Operators of public pools clean the floor at night, when the hall is empty. Hand vacuuming a 50 m pool takes most of a shift. They need a robotic pool cleaner that one attendant lowers into the water. It must scrub and vacuum the floor on its own and come out again with the dirt inside. The maker sells it through pool-equipment dealers, whose fitters must be able to exchange worn parts with hand tools.

Pools measure up to 50 m by 20 m, with chlorinated water up to 35 °C. Between runs the machine stands on a sunny deck. The poolside supply and its floating cable already exist. The cable is 36 m long and 16 mm thick, with two 4 mm² power cores, a signal core, a strain cord and a locking three-pole plug. The supply gives 28 V at 13.6 A and trips at 14 A.

The maker has machining, sheet-metal, plastics and assembly departments and a test tank. Regional suppliers cover castings, forgings, rubber, springs, textiles, electronics and coatings.

| Need | Target or limit |
|---|---|
| Yearly volume | 2,000 |
| Floor covered | 1,000 m² twice in 4 h |
| Water filtered | at least 30 m³/h |
| Wet debris held | 5 kg |
| Size in any carrying position | 950 mm wide, 480 mm long, 480 mm high |
| Mass without cable | 20 kg |
| Lifted out while still full of water, by hand or by the cable | 350 N |
| Power at the machine | 24 V DC, 330 W at most |
| Sealing of electrical parts | IP68 at 5 m depth |
| Water outlets | must not admit the 8.6 mm child's test finger (IEC 61032, probe 18) |
| Out of the water | stops by itself within 30 s |

## Design

**How wide, and how fast**

Two passes over 1,000 m² in 240 minutes need 8.3 m² a minute. One 285 mm brush at 18 m/min covers about 5, so a single-width machine needs 6.5 hours. Running it twice as fast would quadruple the water drag. A third brush width would pass the 950 mm limit.

I put two cleaning units side by side under one shell, each with its own drive, pump and filter bay. The two 285 mm foam widths cover 0.57 m × 17.7 m/min = 10.1 m² a minute, so two passes take 198 minutes of travel. Between the foam sleeves a 68 mm strip stays unbrushed, and the second pass has to be offset to catch it.

**Steering and grip**

Each half has a track round the outer ends of its rollers. Running the tracks at different speeds turns the machine, and a gyroscope holds the lane. Steering by jets would need valves and would work poorly against the pull of the cable.

Drag at 0.295 m/s is about 12 N on the body (0.235 m² of front, coefficient 1.2). A cable lying half immersed and broadside adds about 15 N. That is 14 N a track, or 0.6 N m at the 43.5 mm lug radius. Each gear motor gives 2.7 N m at 110 rpm. The 20:34 belt stage makes this 4.6 N m before losses, and the surplus is for foam scrubbing and turning.

Grip sets the limit. I estimate about 58 N of weight on the tracks under water, so the lugs need a friction coefficient of 0.5, still to be measured on wet tiles.

**Driving both rollers**

One motor per roller would mean four sealed drives. Driving one roller and letting the track, which is smooth inside, turn the other relies on about 33 N of track tension, too little when the foam scrubs. So one motor pulley carries two rows of teeth, with one 10 mm wide T5 belt to each roller.

At the current limit, 3.5 N m on a 15.9 mm pitch radius puts 220 N on a belt if one roller takes everything. The belt bears 230 N. An idler in an upright slot tightens each belt.

The rollers are 63 mm PVC tubes with moulded ends. They turn on water-lubricated plain bushes on fixed 316 axles. Ball bearings out here would need four more pairs of seals.

**Keeping motors dry and cool**

The drive motor takes 67 W and delivers 31 W, so 36 W must leave. It lies in a plastic case inside the filter bay, in the water stream. Silicone filler bridges the gap between motor and case. The 2.5 mm ABS wall is then the main resistance, at about 0.85 K/W, and the motor runs roughly 35 K above the water. An air gap would add about 3 K/W.

A glass-filled PBT cap holds the bearing, the lip seal and the O-ring. The drive is exchanged as one sealed unit.

**Moving 30 m³/h**

Each pump has a 64 mm propeller of 52 mm pitch at 2,800 rpm, so its pitch speed is 2.4 m/s. Half the flow through the 30 cm² annulus runs at 1.4 m/s, which leaves room for slip. One pump with the same duct would need 2.7 m/s, more than its pitch speed. A larger one in the middle would need ducts from both bays.

The pump motors stand upright in oil-filled stainless cans. The propeller sits directly on the shaft, under the outlet. The grille's sixteen curved vanes leave gaps of 7.2 mm. Fourteen would leave 8.4 mm, only 0.2 mm less than the child's test finger, which could spread such thin vanes. The two extra vanes may cost some flow.

**Dirt in, dirt out**

Water enters each lid through two slots of 130 × 18 mm with rubber flaps, which fall shut when the pump stops. The bag stands over two wire hoops on the lid. Its two lobes rise beside the drive, and its middle lies low beneath it. Bag and lid come out downward together after two sprung tabs are drawn back 4 mm. A canister opened from above would compete with the pumps and the controller for the roof.

Together the two bags hold about 5 litres and have about 3,150 cm² of cloth. When the machine is lifted, each bay holds about 65 N of water and 25 N of debris. Standing 245 mm high, the water presses on the 320 × 200 mm lid with about 154 N, for which the tabs must still be worked out.

Each bay empties through two 20 mm drains with rubber flaps. A finger can push a flap aside, so a cross of 2 mm bars is moulded into each drain. The bars take about a quarter of its area and may slow the draining, which is to be timed.

**Frame and lifting**

Chlorine rules out plated steel. The frame is 316 sheet: a centre plate, two rails and two removable axle plates of 2 mm, and two end plates of 3 mm, screwed into clinch nuts.

The handle pivots on 10 mm shoulder screws. Each carries 175 N about 38 mm outside its bush, which gives 68 MPa. The end plate behind takes up to 7.9 N m. If only 60 mm of its width works, a 2 mm plate would see about 200 MPa, close to the yield of 316. The rigid handle should relieve it, but I don't count on that. So the end plates are 3 mm thick. This cuts the stress to 200 × (2/3)² = 89 MPa, or 178 MPa with all the load on one arm, and adds about 0.5 kg. Their lips beside the tracks are milled back to 2 mm before bending. At 3 mm they would stand 0.8 mm from the track, and the play of rollers and track takes up all of that.

Foam floats along both sides, in the roof and in the handle trim the machine to sink level.

**How the pieces are made**

At 2,000 machines a year, moulds pay for the repeated plastic pieces, so these get draft and, for the most part, even walls of 2 to 4 mm. The PVC tubes are extruded. The shell is too large for a sensible injection mould, so it is vacuum-formed in ASA, which stands sun. The frame's sheet parts are laser-cut, which needs no dies. Axles and pump shafts are turned and ground. Flaps and bag gussets are die-cut.

Motors, belts, bearings, seals, bushes, connectors and sensors are bought.

**Power and leads**

Two 2.8 A drives and two 4 A pumps take 13.6 A. The cable has 36 × 2 × 0.0175 / 4 = 0.32 Ω and loses 4.3 V, which leaves nearly 24 V. The processor holds the motors to that sum; the logic adds about 0.1 A. That is under the 14 A trip but over the supply's 13.6 A, so the motors' limit must come down.

The floating cable locks into an inlet on the end plate. Eight leads plug into the top of the sealed controller, so a motor can be changed without opening it. Two infrared eyes look for walls. An air sensor cuts the motors 25 s after the machine leaves the water.

**Assembly and service**

- The centre plate and rails come first, then the bays with their drives and pumps.
- The controller, end plates and leads follow.
- Axles, rollers, belts and tracks go on before the track discs and axle plates.
- Side floats, shell, grilles, side plates, bumpers, handle and lids finish it.

With the handle, a side plate and an axle plate off, belts, track and rollers come out under the shell. A drive takes longer: it also needs the lid, the other side plate, the grilles, the shell and the end plate off. Hand tools fit the screws; drawing off the pressed track discs is to be tried.

**Check against the brief**

- Floor covered: to be tested. Travel takes 198 of 240 minutes, and turns must fit in the rest.
- Flow: to be tested. The bags are small for it; 30 m³/h passes the cloth at 26 mm/s, and fine dirt will slow it.
- Debris: to be tested. There is room for 5 kg of sand, but leaves fill the bags first. The buyer has yet to say whether 5 kg of leaves must fit, which would need larger bags.
- Size: met (limits 950, 480 and 480 mm). It is 838 mm over the handle arms, 420 mm long with the handle folded and 420 mm high with it upright.
- Mass: to be weighed. I estimate 18.5 kg.
- Lift at 350 N: to be tested by handle, by one arm and by cable. A lift on one arm alone doubles the end plate's stress. Full, the machine weighs about 181 + 2 × 90 = 361 N, so the lift must be worked out for that.
- Power: not shown. The current limit holds the motors to 326 W, and the logic takes under 3 W, which leaves 1 W for measuring error until the limit is lowered.
- IP68 at 5 m: to be tested. That depth gives 0.49 bar and the shaft seals hold 0.5 bar, so stronger ones must be found.
- Heat: to be tested. In 35 °C water the drive motors reach about 70 °C. The pumps' oil is worked out only to 50 °C, not yet for a sunny deck.
- Test finger: to be tested at the grilles and the drains. Both have openings smaller than its 8.6 mm. The grilles' gaps are about (8.4 + 1.6) × 14 / 16 − 1.6 = 7.2 mm, so a finger pressed in would have to spread the thin vanes by 1.4 mm. Between the bars of a drain, the thickest rod that passes is (20 − 1.41 × 2) / 2.41 = 7.1 mm.
- Stop out of water: set to 25 s, to be tested.
- Volume: the processes suit 2,000 a year; not costed.

Some weak spots remain. The belt has only 5 % in hand at the current limit, so it must be wider or the limit lower. The motor pulley overhangs its bearing by 30 mm, so gearbox life needs a test. The handle arms stand 14 mm further out than the bumpers and will touch a side wall first, so the bumpers must be made deeper.

design.py (build123d, millimetres) builds the pieces and their assembly, and ends with product, the parts list, where each made piece names the folder of its shop programs. Its other words: bodies: what moves as one, the first standing still; joins: how the copies of a body hold; joints: a tree, each at 0 in the pose drawn; stops: copies that meet at the end of a range; couples: gears, screws, belts and cables; rolls: how it runs on the floor; springs: their two ends; cables: drawn only; order: each copy with the way it comes from, and how far; show: about six seconds of the product at work; along: threaded on before the wire is fixed; limbs: a latch, tab or flap that bends as part of its piece; yearly: how many are made in a year; spec: the ratings, loads, sizes and flows of such a product; drives: what moves each axis; tools: tool points with their payload. Part 1 of 3:

FILE: design.py
"""Double-width commercial pool cleaner: two track drives, two pumps and two filter bags under one shell."""

import functools
import math

from build123d import *


# x runs along the rollers and y is the way it travels. The left half (the cable end, -x) is the right half turned about z.
# A name that ends in _X is a distance from the middle plane, one that ends in _Z a height above the floor.
WIDTH, LENGTH, HEIGHT = 810, 400, 290
WALL = 3  # of the mouldings and the formed shell
DRAFT, SHUT_OFF = 0.6, 4  # the lean of moulded walls, and of steps in a mould's parting
BLEND, RIB_BLEND = 1.3, 0.7  # inside corners between moulded walls, and the roots of ribs and bosses
SHEET, CLINCH_SHANK = 2, 0.9  # of the stainless frame, and of its self-clinching nuts

# Rollers and tracks
AXLE_Y, AXLE_Z, AXLE_D = 153, 45, 12
FOAM_D, FOAM_BORE, FOAM_X, FOAM_L = 90, 60, 34, 285  # the sleeve is stretched over its tube
TUBE_D, TUBE_WALL = 63, 3
TUBE_SEAT_D, TUBE_SEAT_L, TUBE_LEAD = 57.6, 21, 1  # bored in both ends, since the tube as extruded is 56 to 57.3 inside
COLLAR_D, CENTRE_DISC_D = 80, 76
TRACK_X, TRACK_W, TRACK_SEAT_D, TRACK_T, LUG_H, LUG_W, LUGS = 345, 30, 75, 3.5, 2.5, 11.5, 62
TRACK_Y = AXLE_Y - 1.7  # it is moulded 7 mm short, and stretched over its seats
FLANGE_D, COLLAR_L, TUBE_X = 81, 25, 5.5
BUSH_D, BUSH_L, BUSH_FLANGE_D, BUSH_T, END_PLAY = 14, 9, 20, 1, 0.6  # flanged plain bush 12 x 14 x 9, and the play at each end of a roller
SPOOL_Y, SPOOL_D, SPOOL_PIN_D, SPOOL_PIN_L, WASHER_T = 32, 32, 8, 35, 1.6

# Shell. An arch is (x at the rim, x at the crown, half width at the rim, height of the crown).
RIM_Z = 106
SHELL_END_X = 376
SHELL_ARCH = (0.76, 0.8)  # how upright its flanks are, and how high they stay so
CREASE = (0, 0, LENGTH / 2 - 1, HEIGHT)
STEP = [(249, 168, 165, 275), (256, 175, 164, 274), (259, 180, 151, 260), (269, 190, 152, 261)]  # control arches of the step
SHOULDER = [(353, 324, 169, 272), (SHELL_END_X, 357.5, 173, 275), (SHELL_END_X, 360.4, 149, 248)]  # and of the round end
PUMP_X = 96
RECESS_D, RECESS_Z, RECESS_DRAFT, RECESS_BLEND = 105, 262, 10, 3
OUTLET_D, SHELL_OUTLET_D, GRILLE_HOLE = 66, 68, 4.5
GRILLE_D, GRILLE_H, GRILLE_VANES, GRILLE_SCREW_R, GRILLE_SCREW_ANGLE = 98, 9, 16, 42, -40
EYE_X, EYE_Z, EYE_D, BEZEL_D, BEZEL_H, LENS_D = 320, 135, 15, 22, 1.5, 13

# Side plates and bumpers
SIDE_X, SIDE_KNEE_Z, SIDE_LEAN = 381, 75, 0.115  # the rim is upright to the knee, then leans in
SIDE_END_R, BULGE_Z, BULGE_R, BULGE_X = 32, 128, 175, 398
DOME_W, DOME_FOOT_Z, DOME_Z, DOME_DEEP, DOME_ARCH = 131, 62, 233, 10.5, (0.86, 0.88)
SIDE_SCREW_Y, SIDE_SCREW_Z = 72, 174
VENT_Y, VENT_Z, VENT_D = 25, 88, 4
CABLE_Z, CABLE_D, GROMMET_W, GROMMET_H, GROMMET_X, GROMMET_SCREW = 151, 16, 30, 42, 378, 15
INLET_D, INLET_NOSE, INLET_TAIL, INLET_THREAD, CABLE_PLUG_L, CABLE_HOLE = 22, 10, 20, 20, 12, 23  # the floating cable's connector, behind the grommet
BUMPER_R, BUTTON_D, RING_D, WELL_D, PLUG_L = 35, 27, 43, 13, 7
BUMPER_FLARE = 2.3  # its pocket leans so much more than the side plate, which leads it on

# Handle
PIVOT_Z, PIVOT_D, PIVOT_BOSS_X, PIVOT_GAP = 198, 10, 384, 2
BUSH_HEX, BUSH_HEAD, BUSH_THREAD, BUSH_SHANK, BUSH_SOCKET = 22, 6, 16, 14, 7  # the pivot's bush in the frame
ARM_L, ARM_HUB_R, ARM_HEAD_R = 195, 15, 26.5
GRIP_D, GRIP_WALL, SOCKET_D, SOCKET_X, SOCKET_L = 46, 2.5, 55, 350, 22
ARM_FLANK = [(0, ARM_HUB_R), (85, 16.5), (130, 20.5), (170, 25.5), (ARM_L, ARM_HEAD_R)]  # along the arm, half width
ARM_CROWN = [(-20, 419), (50, 419), (115, 415), (170, 404), (198, 394), (215, 385), (225, 377)]  # along the arm, x
ARM_EDGE = [(10, 386), (30, 393), (60, 400), (95, 400), (130, 393), (152, 381), (163, SOCKET_X + SOCKET_L)]
HANDLE_LEAN = 7  # toward +y
HANDLE_LOCK, HANDLE_FOLD = 50, 96.5  # to either side it locks, and further on its tube lies on the shell
LOCK_R, LOCK_W, LOCK_RISE, LOCK_DEEP = 14, 3.2, 1, 1.2  # a tooth with 45 degree flanks across each hub, and its grooves

# Frame
END_PLATE_X = TRACK_X + TRACK_W + 2 + BUSH_T + END_PLAY  # its outermost face, on which the axle plate lies
SHELF_Z, UPRIGHT_X, UPRIGHT_Z, END_SHEET = 92, 349, 214, 3  # the end plates are thicker than the rest, for the handle's pull
RAIL_Z, RAIL_Y, RAIL_W, RAIL_H, RAIL_X = 130, 114, 46, 32, 304  # underside, outer face, legs, half length
RAIL_SCREW_Y, RAIL_SCREW_XS, RAIL_JOINT_XS, RAIL_JOINT_Z, CENTRE_SCREW_X = 82, (50, 170, 285), (278, 296), 152, 14
END_R, SHELF_W, WING_Z, WING_X = 28, 100, 116, 268
LIP_Y, LIP_Z, PLATE_SCREW_Y, PLATE_SCREW_Z = 44, 69, 72, 77  # the lips to which an axle plate is screwed
AIR_Y, AIR_Z, SENSOR_D = 42, 186, 12
CENTRE_R, CENTRE_TAB_YS, CENTRE_TAB_L = 35, (68, 100), 24

# Filter bays, lids and bags
BAY_XS, BAY_W, BAY_Z, ROOF_Z, BAY_R = (8, 326), 198, 14, 120, 10
TOWER_D, TOWER_Z = 128, 218
POST_R, POST_ANGLE, LEAD_R, LEAD_ANGLE = 43, 5, 46.5, 50
DRAIN_Y, DRAIN_Z, DRAIN_D, DRAIN_BAR, STUD_D = 70, 43, 20, 2, 4  # the drains lie as low as their flaps can seat, just above the skirt
MOUTH_L, MOUTH_W, MOUTH_R, MOUTH_Z, MOUTH_LEAD, LID_PLAY = 320, 200, 11, 10, 1.6, 0.4  # the skirt of a bay, in which its lid lies
LIP_TOP, LIP_T, LIP_W, TRAY_T, GIRDER_Y, GIRDER_H = 23, 2.2, 2.8, 2.5, 42.2, 22
TAB_Z, TAB_T, TAB_W, TAB_L, TAB_TIP, TAB_TRAVEL, TAB_PLAY = 13.8, 3.5, 26, 60, 2.8, 4, 0.3  # lock tabs; lengths count from the skirt's inner face
TAB_POSTS, TAB_POST_D, THUMB_X, THUMB_W = (-14, -53), 6.4, -30, 18
TAB_SPRING_D, TAB_WIRE, TAB_COILS, TAB_SPRING_L, TAB_SPRING_FREE, TAB_SPRING_Z = 5.5, 0.5, 8, 16, 22, 14.5
BAG_L, LOBE_Y, LOBE_W, LOBE_R, BAG_Z, CLOTH, FOLD_R, FOOT_Y = 282, 64, 50, 22, 113, 1, 2, 95
HEM_W, HEM_CORD, HEM_PINCH = 20, 3, 0.2
INTAKE_L, INTAKE_W, INTAKE_SHIFT, FLAP_T, FLAP_YS = 130, 18, 44, 1.5, (44, 80)
HOOP_D, HOOP_L, HOOP_R = 3, 250, 15

# Drives: T5 belts from a gear motor to both rollers
PITCH, MOTOR_TEETH, ROLLER_TEETH, BELT_TEETH, BELT_W = 5, 20, 34, 90, 10  # a belt bears 230 N on the motor pulley, and gets 220 N at the current limit
LAND, BELT_BACK, BELT_TOOTH, GROOVE = 0.42, 0.58, 1.2, 1.95  # T5: the land lies inside the pitch line, the back outside
MOTOR_R, ROLLER_R = (teeth * PITCH / (2 * math.pi) for teeth in (MOTOR_TEETH, ROLLER_TEETH))
MOTOR_Z, MOTOR_PLATE_T = 62, 3
IDLER_Y, IDLER_D, IDLER_FLANGE_D, IDLER_SLOT = 74, 30, 34.4, 14  # each belt is tightened by an idler in an upright slot, which takes up 8 mm of belt
PULLEY_X, ROW_L, ROW_FLANGE = TRACK_X + TRACK_W / 2, 11.5, 1.5
GEAR_D, GEAR_L, GEAR_BOSS_D, GEAR_PCD, GEAR_FACE, GEAR_SHAFT_L = 42, 131, 25, 32, -7, 53
MOTOR_RPM, MOTOR_TORQUE = 110, 2.7
PIN_D, PIN_L, PIN_Z = 3, 20, -3  # cross pin, from the middle of the motor pulley
SHAFT_D, SHAFT_FLAT, SEAL_D, SEAL_W = 8, 7, 19, 7  # shaft seal 8 x 19 x 7
CASE_MOUTH_D, CASE_L, CASE_FLANGE, CASE_SCREW_R, CAP_T, DRIVE_RING_D = 50, 155, 62, 35, 4, 53
MOUNT_Y, MOUNT_Z, GUARD_L = 44, 22, 170
CORD, GROOVE_W, GROOVE_DEEP = 2, 2.7, 1.55  # O-rings and their face grooves
LEAD_D, SENSOR_LEAD_D, POWER_LEAD_D, LEAD_HOLE = 6, 4, 9, 16  # a lead's plug passes the hole

# Pumps, about the underside of the cap
PUMP_Z, PUMP_RPM, PUMP_TORQUE = 168, 2800, 0.25
CAN_D, CAN_L, CAN_T, CAN_R, CAN_FLANGE, PUMP_RING_D = 56, 78, 1, 4, 98, 66
BEARING_D, BEARING_W, UPPER_BEARING, LOWER_BEARING, WAVE_H = 22, 7, -6.5, -71, 1.5  # 608; a spring on the upper one takes up the depth of the can
ROTOR_D, FIELD, WELL_R = 10, (-60, -22), 21.5
OIL_LEVEL = -8  # the 14 ml of air above it take the oil's growth: 0.25 bar at 50 C, where the seal holds 0.5
PROP_D, PROP_HUB_D, PROP_Z, PROP_L, PROP_PITCH, BLADES, BLADE_ARC, BLADE_T = 64, 15, 52, 18, 52, 3, 84, 2.4

# Controller
CONTROL_X = (RAIL_SCREW_XS[1] + RAIL_SCREW_XS[2]) / 2
BASE_L, BASE_W, HOOD_L, HOOD_W, HOOD_H, HOOD_R = 130, 180, 112, 114, 29, 11
HOOD_SCREWS = [(x, s * (HOOD_W / 2 + 6.5)) for x in (-45, 0, 45) for s in (-1, 1)] + [(s * (HOOD_L / 2 + 4.5), y) for s in (-1, 1) for y in (-30, 30)]
BOARD_L, BOARD_W, BOARD_R, BOARD_T = 102, 104, 5, 1.6
BOARD_HOLES = [(x, y) for x in (-46, 46) for y in (-47, 47)]
SOCKETS = {  # kind, place and turn
    "left drive": ("Drive", (2, -35), 180), "right drive": ("Drive", (-2, 35), 0), "left pump": ("Pump", (28, 35), 0), "right pump": ("Pump", (-28, -35), 180),
    "left eye": ("Sensor", (-40, 33), 0), "right eye": ("Sensor", (40, -33), 180), "air": ("Sensor", (-40, 0), 0), "power": ("Power", (0, 0), 0),
}
SOCKET_CORD, SOCKET_GROOVE, SOCKET_BODY_D = 1.5, 1.15, 13
PILLAR_SOCKETS, PILLAR_D, PILLAR_GAP = ("left drive", "power", "right drive"), 17, 0.2  # hollow pillars of the base end just under the board, at the middle sockets
SOCKET_THREAD, SOCKET_LOW, SOCKET_HIGH, MATE_D, MATE_L, LEAD_PLUG_L = 16, 18, 9, 12, 8.5, 36  # M12 connectors, IEC 61076-2
SIDE_FLOAT = [(0, 108), (46, 108), (33, 147), (10, 183), (0, 183)]  # out from the rail, height
SIDE_FLOAT_L, ROOF_FLOAT = 340, (60, 150, 100)  # the roof float stands in the middle, between the towers, so that the robot sinks level


# ---------------------------------------------------------------- helpers

UP = (Align.CENTER, Align.CENTER, Align.MIN)
CUT = Mode.SUBTRACT


def tan(degrees):
    return math.tan(math.radians(degrees))


def polar(r, degrees):
    return r * math.cos(math.radians(degrees)), r * math.sin(math.radians(degrees))


def outline(points, plane=Plane.XZ):
    """A closed sketch through the points; a third number rounds that corner."""
    with BuildSketch() as sketch:
        Polygon(*[p[:2] for p in points], align=None)
        for p in points:
            if len(p) > 2:
                fillet(sketch.vertices().sort_by_distance((p[0], p[1], 0))[0], p[2])
    return plane * sketch.sketch


def mirrored(points):
    return [*points, *[(-u, v) for u, v in points[::-1]]]


def pad(w, h, r, z, at=(0, 0)):
    """A rounded rectangle at height z."""
    with BuildSketch(Plane.XY.offset(z)) as sketch:
        with Locations(at):
            RectangleRounded(w, h, r) if r else Rectangle(w, h)
    return sketch.sketch


def block(w, h, r, z0, z1, at=(0, 0), draft=DRAFT, mode=Mode.ADD):
    """A drafted block, w x h at z0 and smaller toward z1."""
    less = abs(z1 - z0) * tan(draft)
    return loft([pad(w, h, r, z0, at), pad(w - 2 * less, h - 2 * less, r and r - less, z1, at)], ruled=True, mode=mode)


def peg(d, z0, z1, draft=DRAFT, mode=Mode.ADD):
    """A round boss or hole at the current locations, d across at z0 and smaller toward z1."""
    less = abs(z1 - z0) * tan(draft)
    with Locations((0, 0, min(z0, z1))):
        if less:
            Cone(*(d / 2, d / 2 - less)[:: 1 if z1 > z0 else -1], abs(z1 - z0), align=UP, mode=mode)
        else:
            Cylinder(d / 2, abs(z1 - z0), align=UP, mode=mode)


def bore(d, z0, z1):
    peg(d, z0, z1, 0, CUT)


def sector(r0, r1, a0, a1, z):
    """A part of a ring at height z."""
    with BuildSketch(Plane.XY.offset(z)) as sketch:
        with BuildLine():
            ThreePointArc(polar(r1, a0), polar(r1, (a0 + a1) / 2), polar(r1, a1))
            Line(polar(r1, a1), polar(r0, a1))
            ThreePointArc(polar(r0, a1), polar(r0, (a0 + a1) / 2), polar(r0, a0))
            Line(polar(r0, a0), polar(r1, a0))
        make_face()
    return sketch.sketch


def arch_poles(shape):
    """Poles of an arch from (-1, 0) over (0, 1) to (1, 0)."""
    a, b = shape
    return [(-1, 0), (-a, b), (0, (16 - 8 * b) / 6), (a, b), (1, 0)]


def bezier(controls, t):
    while len(controls) > 1:
        controls = [tuple(u + (v - u) * t for u, v in zip(p, q)) for p, q in zip(controls, controls[1:])]
    return controls[0]


def rim_of(face):
    return face.outer_wire().edges()


def level(part, z):
    """The part's largest flat face at height z."""
    return part.faces().filter_by(GeomType.PLANE).filter_by_position(Axis.Z, z - 0.01, z + 0.01).sort_by(SortBy.AREA)[-1]


def feet(part, z):
    """The edges round all that stands on that face."""
    return [edge for wire in level(part, z).inner_wires() for edge in wire.edges()]


def rooted(shape, z, r):
    """The shape, with its foot rounded into the face at height z that it will stand on."""
    with BuildPart() as part:
        add(shape)
        block(2 * WIDTH, 2 * WIDTH, 0, z, z - WALL, draft=0)
        fillet(feet(part, z), r)
        split(bisect_by=Plane.XY.offset(z))
    return part.part


def circles(part, z, *diameters):
    """The part's round edges at height z that are so far across, give or take the draft."""
    edges = part.edges().filter_by(GeomType.CIRCLE).filter_by_position(Axis.Z, z - 0.01, z + 0.01)
    return [edge for edge in edges if any(abs(2 * edge.radius - d) < 0.7 for d in diameters)]


# ---------------------------------------------------------------- shell and outlets


def shell_arch(row, drop):
    """A section of the shell; its legs run on by drop below the rim."""
    x0, x1, w, top = row
    poles = [Vector(x0 + (x1 - x0) * h, w * u, RIM_Z + (top - RIM_Z) * h) for u, h in arch_poles(SHELL_ARCH)]
    feet = [p + (p - q) * (drop / (q.Z - p.Z)) for p, q in ((poles[-1], poles[-2]), (poles[0], poles[1]))]
    legs = Wire.make_polygon([poles[-1], *feet, poles[0]] if drop else [poles[-1], poles[0]], close=False)
    return Face(Wire([Edge.make_bezier(*poles), *legs.edges()]))


def shell_rows(wall):
    """The arches of one half, wall inside the skin."""

    def inside(row, along, across):
        return row[0] - wall * along, row[1] - wall * along, row[2] - wall * across * 1.1, row[3] - wall * across * 1.03

    step = [inside(row, along, 1) for row, along in zip(STEP, (0.1, 0.6, 0.6, 0))]
    shoulder = [inside(row, *way) for row, way in zip(SHOULDER, ((-0.1, 1), (1, 1.05), (1, 0)))]
    return inside(CREASE, 0, 1), [bezier(step, k / 6) for k in range(7)], [bezier(shoulder, k / 6) for k in range(7)]


@functools.cache
def shell_body(wall=0, drop=0):
    """The shell as a solid, or with wall the room inside it."""
    crease, step, shoulder = shell_rows(wall)
    with BuildPart() as half:
        for rows in ([crease, step[0]], step, [step[-1], shoulder[0]], shoulder):
            loft([shell_arch(row, drop) for row in rows], ruled=len(rows) == 2)
        floor, r = RECESS_Z - wall, RECESS_D / 2 + wall * tan(45 - RECESS_DRAFT / 2)
        with Locations((PUMP_X, 0, floor)):  # outlet recess
            Cone(r, r + 40 * tan(RECESS_DRAFT), 40, align=UP, mode=CUT)
        lip = [e for e in half.faces().filter_by(GeomType.CONE)[0].edges() if e.bounding_box().min.Z > floor + 0.5]
        fillet(lip, RECESS_BLEND + WALL - wall - 1.5)
        fillet(half.edges().filter_by(GeomType.CIRCLE).filter_by_position(Axis.Z, floor - 0.1, floor + 0.1), 1.5 + wall)
        mirror(about=Plane.YZ)
    return half.part


@functools.cache
def eye_place():
    """On the shell's skin at the front infrared eye, z pointing out."""
    spot, normal = min(shell_body().find_intersection_points(Axis((EYE_X, 0, EYE_Z), (0, -1, 0))), key=lambda hit: hit[0].Y)
    return Plane(spot, z_dir=normal).location


END_HOLES = [(0, PIVOT_Z, 22), (0, CABLE_Z, 38), (-SIDE_SCREW_Y, SIDE_SCREW_Z, 16), (SIDE_SCREW_Y, SIDE_SCREW_Z, 16)]  # y, z, d
GRILLE_SCREWS = [polar(GRILLE_SCREW_R, GRILLE_SCREW_ANGLE + turn) for turn in (0, 180)]
AIR_VENT_ANGLES = [GRILLE_SCREW_ANGLE + turn for turn in (60, 120, 240, 300)]  # the air under the shell leaves through the grilles
RECESS_HOLES = GRILLE_SCREWS + [polar(GRILLE_SCREW_R, angle) for angle in AIR_VENT_ANGLES]


def make_shell():
    with BuildPart() as shell:
        add(shell_body())
        add(shell_body(WALL), mode=CUT)
        for half in (Rot(), Rot(0, 0, 180)):
            with Locations(half * Pos(PUMP_X, 0, RECESS_Z)):
                bore(SHELL_OUTLET_D, -WALL - 1, 1)
                with Locations(*RECESS_HOLES):
                    bore(GRILLE_HOLE, -WALL - 1, 1)
            for y, z, d in END_HOLES:
                with Locations(half * Pos(SHELL_END_X, y, z) * Rot(0, 90, 0)):
                    bore(d, -22, 0)
            with Locations(half * eye_place()):
                bore(EYE_D, -WALL - 2, 2)
    return shell.part


def make_eye_window():
    """A lens that lies sunk in its bezel."""
    r, top = EYE_D / 2 - 0.1, WALL + BEZEL_H
    with BuildPart() as window:
        revolve(outline([(0, 0), (r - 0.05, 0), (r, WALL), (BEZEL_D / 2, WALL), (BEZEL_D / 2 - 0.2, top, 1), (LENS_D / 2 + 0.8, top), (LENS_D / 2, WALL - 0.3), (0, WALL - 0.3)]), Axis.Z)
    return window.part


def grille_vanes(r0, r1, z):
    """Curved vanes that swirl out from the middle."""
    with BuildSketch(Plane.XY.offset(z)) as vanes:
        with BuildSketch(mode=Mode.PRIVATE) as vane:
            SlotArc(Edge.make_three_point_arc(polar(3, 0), polar(24, 38), polar(46, 88)), 1.6)
        with PolarLocations(0, GRILLE_VANES, 10):
            add(vane.sketch)
        Circle(r1, mode=Mode.INTERSECT)
        Circle(r0, mode=CUT)
    return vanes.sketch


def grille_hollow():
    r, bore_r = GRILLE_D / 2, OUTLET_D / 2
    return outline([(bore_r + 2.2, 0), (r - 2.2, 0), (r - 2.6, GRILLE_H - 3.2, 2), (bore_r + 2.4, GRILLE_H - 3.2, RIB_BLEND)])


def grille_vents():
    """Notches in the foot of the skirt."""
    with BuildPart() as vents:
        with Locations(*[Rot(0, 0, angle) * Pos(GRILLE_D / 2, 0) for angle in AIR_VENT_ANGLES]):
            Box(7, 9, 1.5, align=UP)
    return vents.part


def make_grille():
    r, bore_r, deck = GRILLE_D / 2, OUTLET_D / 2, GRILLE_H - 0.8
    with BuildPart() as grille:
        revolve(outline([(bore_r, 0), (r, 0), (r - 0.5, deck, 4), (bore_r + 2, deck), (bore_r + 2, GRILLE_H), (bore_r - 0.2, GRILLE_H)]), Axis.Z)
        revolve(grille_hollow(), Axis.Z, mode=CUT)
        add(grille_vents(), mode=CUT)
        extrude(grille_vanes(4, bore_r + 1, GRILLE_H - 3), 3)
        extrude(grille_vanes(bore_r + 1, r - 5, deck - 0.5), 1.3)  # the vanes run on as beads over the ring
        peg(12.6, GRILLE_H - 3, GRILLE_H, 0)
        with Locations(*GRILLE_SCREWS):
            peg(10.5, deck - 1, 0)
            bore(4, 0, GRILLE_H)
            peg(7.6, GRILLE_H, GRILLE_H - 4.5, mode=CUT)
    return grille.part


# ---------------------------------------------------------------- side plates
# Pieces at the robot's ends are drawn as seen from outside: X along y, Y up, Z outward from the side plate's rim.


def bulge_outline(inset, z):
    """An arch that runs out, tangent, into the two round ends."""
    big, small = BULGE_R - inset, SIDE_END_R - inset
    centre = Vector(0, BULGE_Z - BULGE_R)
    reach = Vector(AXLE_Y, AXLE_Z) - centre
    way = Vector(*polar(1, math.degrees(math.atan2(reach.Y, reach.X) + math.acos((big - small) / reach.length))))
    top, end = centre + way * big, Vector(AXLE_Y, AXLE_Z) + way * small
    with BuildSketch(Plane.XY.offset(z)) as sketch:
        with BuildLine():
            for s in (1, -1):
                Line((s * top.X, top.Y), (s * end.X, end.Y))
                ThreePointArc((s * end.X, end.Y), (s * (AXLE_Y + small), AXLE_Z), (s * AXLE_Y, AXLE_Z - small))
            ThreePointArc(top, (0, BULGE_Z - inset), (-top.X, top.Y))
            Line((-AXLE_Y, AXLE_Z - small), (AXLE_Y, AXLE_Z - small))
        make_face()
    return sketch.sketch


def dome_outline(inset, z):
    foot = DOME_FOOT_Z + inset
    poles = [((DOME_W - 1.05 * inset) * u, foot + (DOME_Z - inset - foot) * h) for u, h in arch_poles(DOME_ARCH)]
    with BuildSketch(Plane.XY.offset(z)) as sketch:
        with BuildLine():
            Bezier(*poles)
            Line(poles[-1], poles[0])
        make_face()
    return sketch.sketch


def dome_face(height):
    """How far the side plate's upper face stands out at that height."""
    return DOME_DEEP - SIDE_LEAN * (height - SIDE_KNEE_Z)


def behind_rim(lift=0):
    """All that lies inboard of the side plate's rim."""
    knee = [(-100, lift), (SIDE_KNEE_Z, lift), (350, lift - SIDE_LEAN * (350 - SIDE_KNEE_Z)), (350, -120), (-100, -120)]
    with BuildPart() as behind:
        extrude(outline(knee, Plane.YZ), 300, both=True)
    return behind.part


def bulge_body(wall=0, flare=0):
    """The side plate's lower part, or with wall the room inside it. Its flank leans by flare degrees more."""
    deep, more = BULGE_X - SIDE_X - wall, tan(flare)
    with BuildPart() as bulge:
        loft([bulge_outline(wall - 0.3 - 20 * more, -10), bulge_outline(wall + deep * 0.03 + 7 * more, deep)], ruled=True)
        fillet(rim_of(bulge.faces().sort_by(Axis.Z)[-1]), 7 - wall)
    return bulge.part


@functools.cache
def side_body(wall=0):
    """The side plate as a solid that runs on past its rim, or with wall the room inside it."""
    with BuildPart() as dome:
        loft([dome_outline(wall - 1, -25), dome_outline(wall + 1, 15)], ruled=True)
        split(bisect_by=Plane((0, SIDE_KNEE_Z, DOME_DEEP - wall), z_dir=(0, SIDE_LEAN, 1)), keep=Keep.BOTTOM)
        fillet(dome.faces().filter_by(GeomType.PLANE).sort_by(Axis.Z)[-1].edges().sort_by(SortBy.LENGTH)[-1], 9 - wall)
    with BuildPart() as body:
        add(bulge_body(wall))
        add(dome.part)
        if not wall:  # the crease between the two
            fillet(body.edges(Select.NEW).sort_by(Axis.Y)[-1], BLEND)
        boss = PIVOT_BOSS_X - SIDE_X - wall
        with Locations((0, PIVOT_Z)):  # the handle's boss, blended into the face
            add(pivot_mound(wall, boss))
        with BuildSketch(Plane.XY.offset(GROMMET_X - SIDE_X - wall)):  # the grommet's pocket
            with Locations((0, CABLE_Z)):
                SlotOverall(GROMMET_H + 2 * wall, GROMMET_W + 2 * wall, rotation=90)
        extrude(amount=20, taper=-5, mode=CUT)
    return body.part


def pivot_mound(wall, top):
    r = 18.5 - wall * 0.7
    with BuildPart() as mound:
        revolve(outline([(0, -12 - wall), (r + 14, -12 - wall), (r + 3, -3.5 - wall, 9 + wall), (r - 1, top, 3.5 - wall), (0, top)]), Axis.Z)
    return mound.part


AXLE_ENDS = [(-AXLE_Y, AXLE_Z), (AXLE_Y, AXLE_Z)]
SIDE_SCREWS = [(-SIDE_SCREW_Y, SIDE_SCREW_Z), (SIDE_SCREW_Y, SIDE_SCREW_Z)]
GROMMET_SCREWS, GROMMET_BOSS = [(0, -GROMMET_SCREW), (0, GROMMET_SCREW)], GROMMET_X - SIDE_X - 7
SIDE_SCREW_SEAT = -2.5  # where the two upper screws bear
AXLE_SCREW_SEAT = END_PLATE_X + SHEET + WALL - SIDE_X


def side_bosses():
    """Posts that stand inside the side plate and bear on the frame."""
    frame = UPRIGHT_X + END_SHEET - SIDE_X
    with BuildPart() as bosses:
        with Locations(*SIDE_SCREWS):
            peg(20, dome_face(SIDE_SCREW_Z) - 1.5, SIDE_SCREW_SEAT - WALL, 20)
            peg(11.4, SIDE_SCREW_SEAT - 1, frame)
        with Locations((0, PIVOT_Z)):
            peg(16, PIVOT_BOSS_X - SIDE_X - 1, frame + BUSH_HEAD)
        with Locations(*AXLE_ENDS):
            peg(WELL_D + 5.4, BULGE_X - SIDE_X - 1, AXLE_SCREW_SEAT - WALL)
        with Locations(*[(y, CABLE_Z + z) for y, z in GROMMET_SCREWS]):
            peg(6.4, GROMMET_X - SIDE_X - 1, GROMMET_BOSS)
    return bosses.part


def lock_groove():
    w = LOCK_W / 2
    with BuildPart() as groove:
        extrude(outline([(-w, 0), (LOCK_DEEP - w, -LOCK_DEEP), (w - LOCK_DEEP, -LOCK_DEEP), (w, 0)], Plane.YZ), LOCK_R + 0.6, both=True)
    return groove.part


def make_side_plate():
    frame, boss, face = UPRIGHT_X + END_SHEET - SIDE_X, PIVOT_BOSS_X - SIDE_X, BULGE_X - SIDE_X
    with BuildPart() as plate:
        add(side_body())
        add(side_body(WALL), mode=CUT)
        add(behind_rim(), mode=CUT)
        add(side_bosses())
        fillet(circles(plate, face - WALL, WELL_D + 5.4) + circles(plate, boss - WALL, 16) + circles(plate, SIDE_SCREW_SEAT - WALL, 11.4), BLEND)
        with Locations(*SIDE_SCREWS):
            peg(13 + 2 * 6 * tan(30), SIDE_SCREW_SEAT + 6, SIDE_SCREW_SEAT, 30, CUT)
            peg(6, SIDE_SCREW_SEAT, frame, mode=CUT)
        with Locations(*AXLE_ENDS):
            bore(WELL_D, face - PLUG_L, face)
            peg(WELL_D - 0.4, face - PLUG_L, AXLE_SCREW_SEAT, mode=CUT)
            bore(6.6, AXLE_SCREW_SEAT - WALL, AXLE_SCREW_SEAT)
        with Locations((-VENT_Y, VENT_Z), (VENT_Y, VENT_Z)):
            bore(VENT_D, face - WALL - 1, face)
        with Locations((0, CABLE_Z)):
            bore(CABLE_HOLE, GROMMET_X - SIDE_X - WALL - 0.5, 0)
            with Locations(*GROMMET_SCREWS):
                bore(2.2, GROMMET_BOSS, 0)
        with Locations((0, PIVOT_Z)):
            peg(PIVOT_D + 1, frame + BUSH_HEAD, boss - LOCK_DEEP, mode=CUT)
            peg(PIVOT_D + 1.5, boss, boss - LOCK_DEEP, 25, CUT)
            with Locations(*[Pos(0, 0, boss) * Rot(0, 0, s * HANDLE_LOCK) for s in (1, -1)]):
                add(lock_groove(), mode=CUT)
    return plate.part


def bumper_outline(inset, z):
    """Round at the nose, rising along the side plate's arch, and bellied toward the middle."""
    r = BUMPER_R - inset
    nose, top, heel = polar(r, 68), (-17 + inset / 2, 44.6 - inset * 2.2), (-29 + inset / 2, -r)
    with BuildSketch(Plane.XY.offset(z)) as sketch:
        with BuildLine():
            ThreePointArc((0, -r), (r, 0), nose)
            Line(nose, top)
            ThreePointArc(top, (-52 + inset, 0), heel)
            Line(heel, (0, -r))
        make_face()
    return sketch.sketch


@functools.cache
def make_bumper():
    """About the axle at +X; the other hand is its mirror."""
    top, face = WIDTH / 2 - SIDE_X, BULGE_X - SIDE_X
    with BuildPart() as bumper:
        loft([bumper_outline(-0.3, 0), bumper_outline(0.3, top)], ruled=True)
        fillet(rim_of(bumper.faces().sort_by(Axis.Z)[-1]), 5.5)
        with Locations((-AXLE_Y, -AXLE_Z)):
            add(bulge_body(flare=BUMPER_FLARE), mode=CUT)
        groove = [(BUTTON_D / 2 - 2.5, top + 0.5), (BUTTON_D / 2, top - 0.5), (BUTTON_D / 2 + 1, top - 3.5, 1), (RING_D / 2 - 2, top - 3.5, 2), (RING_D / 2 + 0.5, top + 0.5)]
        revolve(outline(groove), Axis.Z, mode=CUT)
        peg(WELL_D + 0.08, face, face - PLUG_L, 0)  # plug, pressed into the side plate's screw well
        with PolarLocations(WELL_D / 2 - 0.5, 8):  # its ribs are squeezed by 0.5
            peg(2, face, face - PLUG_L + 2, 1)
        peg(WELL_D - 5, face - PLUG_L, face + 2.5, mode=CUT)
    return bumper.part


def make_mirrored_bumper():
    with BuildPart() as bumper:
        add(make_bumper())
        mirror(about=Plane.YZ, mode=Mode.REPLACE)
    return bumper.part


def make_blank_plug():
    with BuildPart() as plug:
        with BuildSketch():
            SlotOverall(GROMMET_H + 0.1, GROMMET_W + 0.1, rotation=90)
        extrude(amount=3.5)
        fillet(rim_of(plug.faces().sort_by(Axis.Z)[-1]), 1.5)
        peg(CABLE_HOLE + 0.1, 0, -WALL, 0)
        with Locations(*GROMMET_SCREWS):
            bore(3.2, 0, 4)
            bore(6.2, 2.5, 4)
    return plug.part


def make_cable_grommet():
    with BuildPart() as grommet:
        add(make_blank_plug())
        peg(CABLE_D + 7, 3, 8, 10)
        fillet(rim_of(grommet.faces().sort_by(Axis.Z)[-1]), 1.5)
        bore(CABLE_D, -WALL, 8)
    return grommet.part


# ---------------------------------------------------------------- handle
# The arm is drawn about its pivot: X along the arm, Z outward from its hub's inner face.

ARM_X = PIVOT_BOSS_X + PIVOT_GAP
PIVOT_L = 60  # shoulder of the ISO 7379 screw
SPRINGS, SPRING_H = 5, 0.7  # disc springs in series, 1.15 high when free: 245 N with the tooth lifted, as here, and 190 N with it seated
ARM_SEAT = UPRIGHT_X + END_SHEET + BUSH_HEAD - BUSH_SOCKET + PIVOT_L - SPRINGS * SPRING_H - ARM_X  # the shoulder bottoms in its bush
BUSH_PITCH, BUSH_RELIEF, BUSH_THREAD_ROOT = 1.5, 2.5, 13.8
BUSH_PILOT = 1.5  # a plain land under the head centres the bush in the end plate
BUSH_NECK = BUSH_PILOT + BUSH_RELIEF


def make_pivot_bush():
    """Its nut clamps it to the end plate. The pivot screw's shoulder stands in its socket, and the M8 thread follows"""
    r, root, floor = BUSH_THREAD / 2, BUSH_THREAD_ROOT / 2, BUSH_HEAD - BUSH_SOCKET
    with BuildPart() as bush:
        extrude(hexagon(BUSH_HEX, 0), BUSH_HEAD)
        revolve(outline([(0, 0), (r, 0), (r, -BUSH_PILOT), (root, -BUSH_PILOT), (root, -BUSH_NECK), (r, -BUSH_NECK), (r, 1 - BUSH_SHANK), (r - 1, -BUSH_SHANK), (0, -BUSH_SHANK)]), Axis.Z)
        bore(8, -BUSH_SHANK, floor)
        bore(PIVOT_D, floor, BUSH_HEAD)
        peg(PIVOT_D + 1, BUSH_HEAD, BUSH_HEAD - 0.5, 45, CUT)
    return bush.part


def arm_outline(inset, z):
    flank = [(x, w - inset) for x, w in ARM_FLANK]
    with BuildSketch(Plane.XY.offset(z)) as sketch:
        with BuildLine():
            for s in (1, -1):
                Spline(*[(x, s * w) for x, w in flank], tangents=((1, 0), (1, 0)))
            for (x, w), s in ((flank[0], -1), (flank[-1], 1)):
                ThreePointArc((x, w), (x + s * w, 0), (x, -w))
        make_face()
    return sketch.sketch


@functools.cache
def arm_body(wall=0):
    """The arm as a solid that runs on past its open side, or with wall the room inside it."""
    crown = [(x - wall * max(x - 150, 0) / 100, out - ARM_X - wall * min(1, (270 - x) / 80)) for x, out in ARM_CROWN]
    with BuildPart() as body:
        loft([arm_outline(wall - 0.3, -30), arm_outline(wall + 1.1, 40)], ruled=True)
        with BuildSketch(Plane.XZ.offset(-40)):
            with BuildLine():
                Spline(*crown)
                Polyline(crown[-1], (crown[-1][0] + 10, crown[-1][1] - 18), (250, 60), (crown[0][0], 60), crown[0])
            make_face()
        extrude(amount=80, mode=CUT)
        fillet(body.faces().filter_by(GeomType.EXTRUSION).sort_by(SortBy.AREA)[-1].edges(), 10 - wall)
    return body.part


def behind_arm(lift=0):
    """All that lies inboard of the arm's open edge."""
    edge = [(x, out - ARM_X + lift) for x, out in ARM_EDGE]
    with BuildPart() as behind:
        with BuildSketch(Plane.XZ.offset(-100)):
            with BuildLine():
                Spline(*edge)
                Polyline(edge[-1], (320, edge[-1][1]), (320, -120), (-100, -120), (-100, edge[0][1]), edge[0])
            make_face()
        extrude(amount=200)
    return behind.part


def arm_ribs():
    """The long rib, the crossed ribs, the hub and the seat of the socket, inside the arm."""
    with BuildPart() as ribs:
        stop = SOCKET_X + SOCKET_L - ARM_X
        block(ARM_L + ARM_HEAD_R, 1.3, 0, stop, 40, ((ARM_L + ARM_HEAD_R) / 2, 0), -DRAFT)
        with Locations(*[Pos(x, 0) * Rot(0, 0, turn) for x in (48, 100) for turn in (32, -32)]):
            add(cross_rib())
        with Locations((ARM_L, 0)):
            add(socket_root(stop))
        peg(15.4, 0, 40, -DRAFT)
        peg(25, ARM_SEAT - WALL, 40, -DRAFT)
        block(LOCK_W, 2 * ARM_HUB_R, 0, 0, 40, draft=-DRAFT)
        add(arm_body(WALL / 2), mode=Mode.INTERSECT)
        add(behind_arm(), mode=CUT)
    return ribs.part


def cross_rib():
    with BuildPart() as rib:
        block(72, 1.3, 0, 0, 40, draft=-DRAFT)
    return rib.part


def socket_root(stop):
    r, out = GRIP_D / 2 + 0.05, SOCKET_D / 2
    with BuildPart() as root:
        revolve(outline([(r, stop), (out, stop), (out + 0.6, 40), (r - 0.6, 40)]), Axis.Z)
    return root.part


def make_handle_arm():
    mouth, stop = SOCKET_X - ARM_X, SOCKET_X + SOCKET_L - ARM_X
    with BuildPart() as arm:
        add(arm_body())
        add(arm_body(WALL), mode=CUT)
        add(behind_arm(), mode=CUT)
        add(arm_ribs())
        with Locations((ARM_L, 0)):  # socket for the tube
            add(arm_socket(mouth, stop))
        flank = [(LOCK_W / 2, 0), (LOCK_W / 2, LOCK_RISE - PIVOT_GAP), (LOCK_W / 2 - LOCK_RISE, -PIVOT_GAP)]
        extrude(outline(mirrored(flank)), LOCK_R, both=True)  # the lock's tooth
        peg(PIVOT_D + 0.7, -PIVOT_GAP, ARM_SEAT, mode=CUT)
        peg(20.8, 40, ARM_SEAT, mode=CUT)
    return arm.part


def arm_socket(mouth, stop):
    r, out = GRIP_D / 2 + 0.05, SOCKET_D / 2
    with BuildPart() as socket:
        revolve(outline([(r + 1, mouth), (out - 0.4, mouth, 1.5), (out, stop), (r, stop), (r + 0.25, mouth + 1)]), Axis.Z)
    return socket.part


GRIP_L = 2 * (SOCKET_X + SOCKET_L)


def make_handle_tube():
    with BuildPart() as tube:
        Cylinder(GRIP_D / 2, GRIP_L)
        Cylinder(GRIP_D / 2 - GRIP_WALL, GRIP_L, mode=CUT)
    return tube.part


# ---------------------------------------------------------------- rollers and tracks
# Roller pieces are drawn with Z outward along the axle.


def make_foam_sleeve():
    with BuildPart() as sleeve:
        Cylinder(FOAM_D / 2, FOAM_L, align=UP)
        bore(FOAM_BORE, 0, FOAM_L)
    return sleeve.part


def track_loop(r):
    with BuildSketch() as loop:
        SlotCenterToCenter(2 * TRACK_Y, 2 * r)
    return loop.sketch


def make_track():
    back = TRACK_SEAT_D / 2 + TRACK_T
    path = track_loop(back).wire()
    with BuildSketch() as lug:
        Trapezoid(LUG_W, LUG_H + 1, 70, align=(Align.CENTER, Align.MIN))
        fillet(lug.vertices().group_by(Axis.Y)[-1], 1)
    spots = [path.position_at(k / LUGS) for k in range(LUGS)]
    outs = [(p - Vector(max(-TRACK_Y, min(TRACK_Y, p.X)), 0)).normalized() for p in spots]
    with BuildPart() as track:
        with BuildSketch():
            add(track_loop(back))
            with Locations(*[Location(p - out, math.degrees(math.atan2(out.Y, out.X)) - 90) for p, out in zip(spots, outs)]):
                add(lug.sketch)
            add(track_loop(TRACK_SEAT_D / 2), mode=CUT)
        extrude(amount=TRACK_W - 0.4)
    return track.part


def teeth(count, z, grow=0.0):
    """A T5 pulley's section with a groove on +X, grow larger all round for draft."""
    r, mouth, floor = count * PITCH / (2 * math.pi) - LAND + grow, 1.7 - 0.7 * grow, 0.95 - 0.7 * grow
    tip = math.sqrt(r * r - mouth * mouth)
    corners = [Vector(*p, z) for p in ((tip, -mouth), (r - GROOVE, -floor), (r - GROOVE, floor), (tip, mouth))]
    edges = []
    for k in range(count):
        groove = [p.rotate(Axis.Z, 360 * k / count) for p in corners]
        edges += [Edge.make_line(p, q) for p, q in zip(groove, groove[1:])]
        edges.append(Edge.make_three_point_arc(groove[-1], (*polar(r, 360 * (k + 0.5) / count), z), corners[0].rotate(Axis.Z, 360 * (k + 1) / count)))
    return Face(Wire(edges))


def flatted(d, flat, z):
    """A shaft's section with its flat on +X."""
    with BuildSketch(Plane.XY.offset(z)) as sketch:
        Circle(d / 2)
        with Locations((flat, 0)):
            Rectangle(d, d, mode=CUT)
    return sketch.sketch


def flatted_bore(middle, length):
    """A hub's bore for the flatted shaft: it fits over a land in the middle, and is drafted toward both ends."""
    land, wide = 3.5, 2 * (length / 2 - 3.5) * tan(DRAFT)
    sizes = [(-length / 2, 0.1 + wide), (-land, 0.1), (land, 0.1), (length / 2, 0.1 + wide)]
    loft([flatted(SHAFT_D + more, SHAFT_FLAT + more, middle + z) for z, more in sizes], ruled=True, mode=CUT)


TUBE_BORE = TUBE_D - 2 * TUBE_WALL
TUBE_L = TRACK_X - WALL - TUBE_X
HUB_D, HUB_END, RIM_L = 18.6, TRACK_W + 2, 3
PULLEY_CORE_D = 2 * (ROLLER_R - LAND - GROOVE - 2.4)
TOOTH_END = TRACK_W - RIM_L
KEY_W, KEY_L, SPIGOT_BORE = 4, 9, 52


def spigot(z, way):
    """The section of the ring that is solvent-welded into a roller tube, from z on."""
    r = TUBE_SEAT_D / 2 - 0.03
    return outline([(SPIGOT_BORE / 2, z), (r, z), (r, z + 3 * way), (r - 0.2, z + 19 * way), (r - 1, z + 20 * way), (r - 2.5, z + 20 * way)])


def make_roller_tube():
    with BuildPart() as tube:
        Cylinder(TUBE_D / 2, TUBE_L, align=UP)
        bore(TUBE_BORE, 0, TUBE_L)
        for z, way in ((0, 1), (TUBE_L, -1)):
            bore(TUBE_SEAT_D, z, z + way * TUBE_SEAT_L)
            peg(TUBE_SEAT_D + 2 * TUBE_LEAD, z, z + way * TUBE_LEAD, 45, CUT)
        with BuildSketch(Plane.YZ):  # notch for the pulley's key
            with Locations((0, TUBE_L)):
                SlotCenterToCenter(2 * KEY_L, KEY_W, rotation=90)
        extrude(amount=TUBE_D, mode=CUT)
    return tube.part


def make_roller_pulley():
    """Grey end collar, track seat and belt pulley in one."""
    r, seat, lean = COLLAR_D / 2, TRACK_SEAT_D / 2, TOOTH_END * tan(DRAFT) / 2
    with BuildPart() as pulley:
        revolve(outline([(0, -WALL), (r - 2.8, -WALL, BLEND), (r - 2.5, -COLLAR_L), (r - 0.3, -COLLAR_L, 0.8), (r, 0), (seat, 0), (seat - 0.06, RIM_L), (seat - 2.5, RIM_L), (seat - 2.6, 0, BLEND), (0, 0)]), Axis.Z)
        revolve(spigot(-WALL, -1), Axis.Z)
        fillet(circles(pulley, -WALL, SPIGOT_BORE), BLEND)
        fillet(circles(pulley, -WALL, TUBE_SEAT_D), TUBE_LEAD)
        loft([teeth(ROLLER_TEETH, 0, lean), teeth(ROLLER_TEETH, TOOTH_END, -lean)], ruled=True)
        peg(PULLEY_CORE_D, -WALL, TOOTH_END - 2.5, mode=CUT)
        fillet(rim_of(level(pulley, TOOTH_END - 2.5)), BLEND)
        peg(HUB_D, TOOTH_END, HUB_END)
        block(2.4, 2.4, 0, TOOTH_END, HUB_END, (HUB_D / 2, 0))  # key of the disc
        block(11, KEY_W - 0.2, 0, -WALL, -WALL - KEY_L + 1, (TUBE_D / 2 + 1.5, 0))  # key of the tube
        bush_seat(HUB_END, -1)
    return pulley.part


def bush_seat(z, way):
    peg(BUSH_D + 0.06, z, z + way * BUSH_L, 0.55, CUT)
    peg(BUSH_D + 0.8, z, z + way * 0.5, 45, CUT)


def make_track_disc():
    seat, r = TRACK_SEAT_D / 2, HUB_D / 2 - 0.04
    with BuildPart() as disc:
        web = HUB_END - 2.4
        revolve(outline([(r + 0.4, TOOTH_END), (r + 3.4, TOOTH_END), (r + 3.5, web), (seat - 2.6, web), (seat - 2.5, TOOTH_END), (seat - 0.04, TOOTH_END), (seat, TRACK_W), (FLANGE_D / 2, TRACK_W), (FLANGE_D / 2, HUB_END, 0.6), (r - (HUB_END - TOOTH_END) * tan(DRAFT), HUB_END), (r, TOOTH_END + 0.4)]), Axis.Z)
        block(2.8, 2.7, 0, TOOTH_END, HUB_END, (HUB_D / 2, 0), mode=CUT)
    return disc.part


CENTRE_FACE = SHEET / 2 + END_PLAY + BUSH_T - TUBE_X


def make_centre_collar():
    with BuildPart() as collar:
        revolve(outline([(0, CENTRE_FACE), (CENTRE_DISC_D / 2, CENTRE_FACE), (CENTRE_DISC_D / 2, 0, 1.2), (0, 0)]), Axis.Z)
        revolve(spigot(0, 1), Axis.Z)
        peg(HUB_D + 0.6, 0, CENTRE_FACE + BUSH_L - BUSH_T)
        fillet(circles(collar, 0, SPIGOT_BORE, HUB_D + 0.6), BLEND)
        fillet(circles(collar, 0, TUBE_SEAT_D), TUBE_LEAD)
        bush_seat(CENTRE_FACE, 1)
        with PolarLocations(20, 4, 45):  # the tube floods and drains here
            bore(8, CENTRE_FACE, 0)
    return collar.part


AXLE_END_D, AXLE_END_L, AXLE_TAP, AXLE_PLAY = 10, 1.8, 16, 0.25  # the play allows for the bushes closing in their moulded seats


def make_axle():
    """Shouldered between the two axle plates, and tapped M6."""
    end = END_PLATE_X + AXLE_END_L
    r = (AXLE_D - AXLE_PLAY) / 2
    with BuildPart() as axle:
        half = [(0, end - AXLE_TAP - 5.5), (2.5, end - AXLE_TAP - 4), (2.5, end - AXLE_TAP), (3, end - AXLE_TAP), (3, end), (AXLE_END_D / 2 - 0.4, end), (AXLE_END_D / 2, end - 0.4), (AXLE_END_D / 2, END_PLATE_X), (r - 0.3, END_PLATE_X), (r, END_PLATE_X - 0.3)]
        revolve(outline(half + [(a, -b) for a, b in half[::-1]]), Axis.Z)
    return axle.part


SPOOL_L = SPOOL_PIN_L - 0.4
SPOOL_X = END_PLATE_X - WASHER_T - SPOOL_PIN_L + 0.2


def make_guide_spool():
    """Four discs run on the track's smooth inside; the outer two have flanges that hold its edges."""
    r, core = SPOOL_D / 2, SPOOL_PIN_D / 2 + 2.6
    a, b = TRACK_X - SPOOL_X - 0.1, TRACK_X + TRACK_W - SPOOL_X + 0.1
    side = [(0, 0), (core, 0), (core + 0.2, a - 1.2), (r + 1.5, a - 1), (r + 1.5, a - 0.2), (r, a), (r, a + 1.6), (core, a + 2, BLEND)]
    for z in (SPOOL_L * 0.37, SPOOL_L * 0.6):
        side += [(core, z - 1.5, BLEND), (r, z - 1.1), (r, z + 1.1), (core, z + 1.5, BLEND)]
    side += [(core, b - 1.6, BLEND), (r, b - 1.2), (r, b), (r + 1.5, b + 0.2), (r + 1.5, SPOOL_L - 0.8), (core, SPOOL_L), (0, SPOOL_L)]
    with BuildPart() as spool:
        revolve(outline(side), Axis.Z)
        for z in (0, SPOOL_L):
            peg(SPOOL_PIN_D + 0.6, z, SPOOL_L / 2, mode=CUT)
    return spool.part

IDLER_CORE = (SPOOL_PIN_D / 2 + 2.6, IDLER_D / 2 - 2.4)  # radii of its hollow


def make_belt_idler():
    """It runs on a belt's back and guides it between flanges; it has a lane for either row."""
    r, flange, (hub, hollow) = IDLER_D / 2, IDLER_FLANGE_D / 2, IDLER_CORE
    mid, near, far = PULLEY_X - SPOOL_X, ROW_FLANGE / 2, ROW_FLANGE / 2 + BELT_W + 0.8
    half = [(r, near), (r, far), (flange, far + 0.3), (flange, far + 1.3), (hollow, far + 1.6), (hollow - 0.2, 1.2, BLEND), (hub + 0.2, 1.2, BLEND)]
    side = [(0, 0), (hub, 0), *[(u, mid - v, *rest) for u, v, *rest in half[::-1]], (flange, mid - near + 0.3), (flange, mid + near - 0.3), *[(u, mid + v, *rest) for u, v, *rest in half], (hub, SPOOL_L), (0, SPOOL_L)]
    with BuildPart() as idler:
        revolve(outline(side), Axis.Z)
        for z in (0, SPOOL_L):
            peg(SPOOL_PIN_D + 0.6, z, SPOOL_L / 2, mode=CUT)
    return idler.part


def belt_path(idler_z):
    """The pitch line, clockwise from the top of the motor pulley: a run, a wrap, a run and so on.
    Each is (length, heading at its start, centre, radius, whether it is a wrap); the idler's radius is negative."""
    wheels = [(Vector(0, 0), MOTOR_R), (Vector(AXLE_Y, AXLE_Z - MOTOR_Z), ROLLER_R), (Vector(IDLER_Y, idler_z - MOTOR_Z), -IDLER_D / 2 - BELT_BACK)]
    legs = list(zip(wheels, wheels[1:] + wheels[:1]))
    headings = [math.atan2((q - p).Y, (q - p).X) - math.asin((a - b) / (q - p).length) for (p, a), (q, b) in legs]
    path = []
    for ((p, a), (q, b)), heading, onward in zip(legs, headings, headings[1:] + headings[:1]):
        path.append((math.sqrt((q - p).length ** 2 - (a - b) ** 2), heading, p, a, False))
        path.append((abs(b) * (math.copysign(1, b) * (heading - onward) % math.tau), heading, q, b, True))
    return path


def tight_idler(low=25, high=50):
    """The idler's height at which the belt is taut."""
    for _ in range(30):
        z = (low + high) / 2
        low, high = (z, high) if sum(leg[0] for leg in belt_path(z)) < BELT_TEETH * PITCH else (low, z)
    return z


IDLER_Z = tight_idler()
BELT_PATH = belt_path(IDLER_Z)
TOP_RUN, TOP_HEADING = BELT_PATH[0][:2]
BELT_START = MOTOR_R * TOP_HEADING  # a tooth lies in the motor pulley's top groove
ROLLER_PHASE = 90 + math.degrees(TOP_HEADING - (BELT_START - TOP_RUN) % PITCH / ROLLER_R)


def leg_point(leg, s, h):
    """The point s along a run or a wrap, and h outside the pitch line."""
    _, heading, centre, r, wrap = leg
    turn = math.degrees(heading - wrap * s / r)
    return centre + Vector(*polar(r + h, turn + 90)) + Vector(*polar(0 if wrap else s, turn))


def belt_point(s, h):
    s %= BELT_TEETH * PITCH
    for leg in BELT_PATH[:-1]:
        if s < leg[0]:
            return leg_point(leg, s, h)
        s -= leg[0]
    return leg_point(BELT_PATH[-1], s, h)


def make_belt():
    tooth = [(-1.3, -LAND), (-0.85, -LAND - BELT_TOOTH), (0.85, -LAND - BELT_TOOTH), (1.3, -LAND)]
    inside = [belt_point(BELT_START + k * PITCH + u, h) for k in range(BELT_TEETH) for u, h in tooth]
    with BuildPart() as belt:
        with BuildLine() as back:
            for leg in BELT_PATH:
                first, middle, last = (leg_point(leg, leg[0] * t, BELT_BACK) for t in (0, 0.5, 1))
                ThreePointArc(first, middle, last) if leg[-1] else Line(first, last)
        extrude(Face(back.wire(), [Wire.make_polygon(inside)]).moved(Pos(0, 0, -BELT_W / 2)), amount=BELT_W, dir=(0, 0, 1))
    return belt.part


PULLEY_L = 2 * ROW_L + ROW_FLANGE


def make_motor_pulley():
    """Two rows of teeth, one for each belt. The cross pin lies on the floor of its slot."""
    lean, face, rim = ROW_L * tan(DRAFT) / 2, PULLEY_L / 2, MOTOR_R - LAND - GROOVE - 2.2
    with BuildPart() as pulley:
        Cylinder(MOTOR_R + 1.2, ROW_FLANGE)
        for s in (1, -1):
            loft([teeth(MOTOR_TEETH, s * ROW_FLANGE / 2, lean), teeth(MOTOR_TEETH, s * face, -lean)], ruled=True)
            peg(SHAFT_D + 0.33, s * face, 0, mode=CUT)
        for side in (90, -90):
            loft([sector(6.4 + less, rim - less, side - 60 + 8 * less, side + 60 - 8 * less, z) for less, z in ((0, -face), (0.2, -1.2))], ruled=True, mode=CUT)
        revolve(outline([(6.4, face), (rim, face), (rim - 0.2, 1.2), (6.6, 1.2)]), Axis.Z, mode=CUT)
        block(PIN_L + 0.8, PIN_D + 0.3, 0, -face, PIN_Z + PIN_D / 2, mode=CUT)
    return pulley.part


# ---------------------------------------------------------------- frame

CLINCH_HOLE = 6.4  # for M5
WING_Y = RAIL_Y - END_SHEET  # where the wings' bends begin
END_TANGENT = polar(END_R, 72)
AXLE_PLATE_EDGE = [(AXLE_Y + END_TANGENT[0], AXLE_Z + END_TANGENT[1]), (SHELF_W, SHELF_Z - 2 * SHEET)]
PLATE_SCREWS = [(s * PLATE_SCREW_Y, PLATE_SCREW_Z) for s in (-1, 1)]
END_UPPER = [(SHELF_W, SHELF_Z + 2 * END_SHEET), (SHELF_W, WING_Z - 10), (WING_Y, WING_Z), (WING_Y, RAIL_Z + RAIL_H), (SIDE_SCREW_Y + 14, SIDE_SCREW_Z + 14), (22, UPRIGHT_Z)]
SPOOLS = [(s * SPOOL_Y, AXLE_Z - TRACK_SEAT_D / 2 + SPOOL_D / 2) for s in (-1, 1)]
AXLE_PLATE_HOLES = [*[(*p, AXLE_END_D + 0.3) for p in AXLE_ENDS], *[(*p, 6.4) for p in SPOOLS], *[(*p, 5.8) for p in PLATE_SCREWS], (0, MOTOR_Z, 20), (-110, 48, 36), (110, 48, 36)]
IDLERS = [(s * IDLER_Y, IDLER_Z) for s in (-1, 1)]
END_UPPER_HOLES = [*[(*p, CLINCH_HOLE) for p in SIDE_SCREWS], (0, PIVOT_Z, BUSH_THREAD + 0.2), (0, CABLE_Z, INLET_D + 0.3), (AIR_Y, AIR_Z, SENSOR_D + 0.3), (-62, 134, 44), (66, 134, 44)]
WING_HOLES = [*[(x, RAIL_JOINT_Z, 5.5) for x in RAIL_JOINT_XS], (EYE_X, EYE_Z, SENSOR_D + 0.3)]


def folded(corner, first, second, plane, t=SHEET):
    """The section of a square bend: its outer corner, and how far each leg runs from there (signed)."""
    (u, v), a, b = corner, math.copysign(t, first), math.copysign(t, second)
    return outline([(u + first, v), (u, v, 2 * t), (u, v + second), (u + a, v + second), (u + a, v + b, t), (u + first, v + b)], plane)


def plate_outline(edge, r):
    """Round about both axles, with edge for its upper right half."""
    with BuildSketch() as sketch:
        with BuildLine():
            Polyline(*mirrored(edge))
            for s in (1, -1):
                ThreePointArc((s * edge[0][0], edge[0][1]), (s * (AXLE_Y + r), AXLE_Z), (s * AXLE_Y, AXLE_Z - r))
            Line((-AXLE_Y, AXLE_Z - r), (AXLE_Y, AXLE_Z - r))
        make_face()
    return sketch.sketch


def make_axle_plate():
    """It carries the ends of both axles, the spools and the idlers. With it off, belts, track and rollers come out under the shell."""
    with BuildPart() as plate:
        extrude(plate_outline(AXLE_PLATE_EDGE, END_R), SHEET, dir=(0, 0, 1))
        for y, height, d in AXLE_PLATE_HOLES:
            with Locations((y, height)):
                bore(d, 0, SHEET)
        with BuildSketch():
            with Locations(*[(y, round(height)) for y, height in IDLERS]):
                SlotCenterToCenter(IDLER_SLOT, 6.4, rotation=90)
        extrude(amount=SHEET, mode=CUT)
    return plate.part


def make_end_plate():
    """From the axle plate it steps in over the track, and rises behind the shell to the handle's pivot. Its lips beside the track are milled back to SHEET."""
    back, shelf_top = UPRIGHT_X - END_PLATE_X, SHELF_Z + END_SHEET
    with BuildPart() as plate:
        extrude(folded((SHELF_Z, back), 2 * END_SHEET + 1, -back - 2 * SHEET, Plane.YZ.offset(-SHELF_W), END_SHEET), 2 * SHELF_W, dir=(1, 0, 0))
        for s in (1, -1):
            extrude(folded((shelf_top, 0), LIP_Z - shelf_top, -2 * SHEET - 1, Plane.YZ.offset(s * LIP_Y)), SHELF_W - LIP_Y, dir=(s, 0, 0))
        with Locations(*PLATE_SCREWS):
            bore(CLINCH_HOLE, -SHEET, 0)
        extrude(outline(mirrored(END_UPPER), Plane.XY.offset(back)), END_SHEET, dir=(0, 0, 1))
        for s in (1, -1):  # wings, screwed to the rails
            extrude(folded((s * (RAIL_Y + END_SHEET), back + END_SHEET), -s * (2 * END_SHEET + 1), WING_X - UPRIGHT_X - END_SHEET, Plane.XZ.offset(-WING_Z), END_SHEET), RAIL_Z + RAIL_H - WING_Z, dir=(0, 1, 0))
            for x, z, d in WING_HOLES:
                with Locations(Pos(s * RAIL_Y, z, x - END_PLATE_X) * Rot(0, 90, 0)):
                    bore(d, -5, 5)
        for y, height, d in END_UPPER_HOLES:
            with Locations((y, height)):
                bore(d, back, back + END_SHEET)
    return plate.part


RAIL_HOLES = [*[(s * x, 4.8) for x in RAIL_SCREW_XS for s in (1, -1)], (-CENTRE_SCREW_X, 5.5)]


def make_rail():
    """An angle; the origin is the middle of its outer corner."""
    with BuildPart() as rail:
        extrude(folded((0, 0), -RAIL_W, RAIL_H, Plane.YZ.offset(-RAIL_X)), 2 * RAIL_X, dir=(1, 0, 0))
        for x, d in RAIL_HOLES:
            with Locations((x, RAIL_SCREW_Y - RAIL_Y)):
                bore(d, 0, SHEET)
        with Locations(*[Pos(s * x, 0, RAIL_JOINT_Z - RAIL_Z) * Rot(90, 0, 0) for x in RAIL_JOINT_XS for s in (1, -1)]):
            bore(CLINCH_HOLE, 0, SHEET)
    return rail.part


CENTRE_TOP = RAIL_Z - 2 * SHEET  # where the tabs' bends begin
CENTRE_TANGENT = polar(CENTRE_R, 75)
CENTRE_EDGE = [(AXLE_Y + CENTRE_TANGENT[0], AXLE_Z + CENTRE_TANGENT[1]), (CENTRE_TAB_YS[1], 95), (CENTRE_TAB_YS[1], CENTRE_TOP), (CENTRE_TAB_YS[0], CENTRE_TOP), (CENTRE_TAB_YS[0], CENTRE_TOP - 8)]
CENTRE_HOLES = [*[(*p, AXLE_D + 0.2) for p in AXLE_ENDS], (-50, 64, 70), (50, 64, 70)]
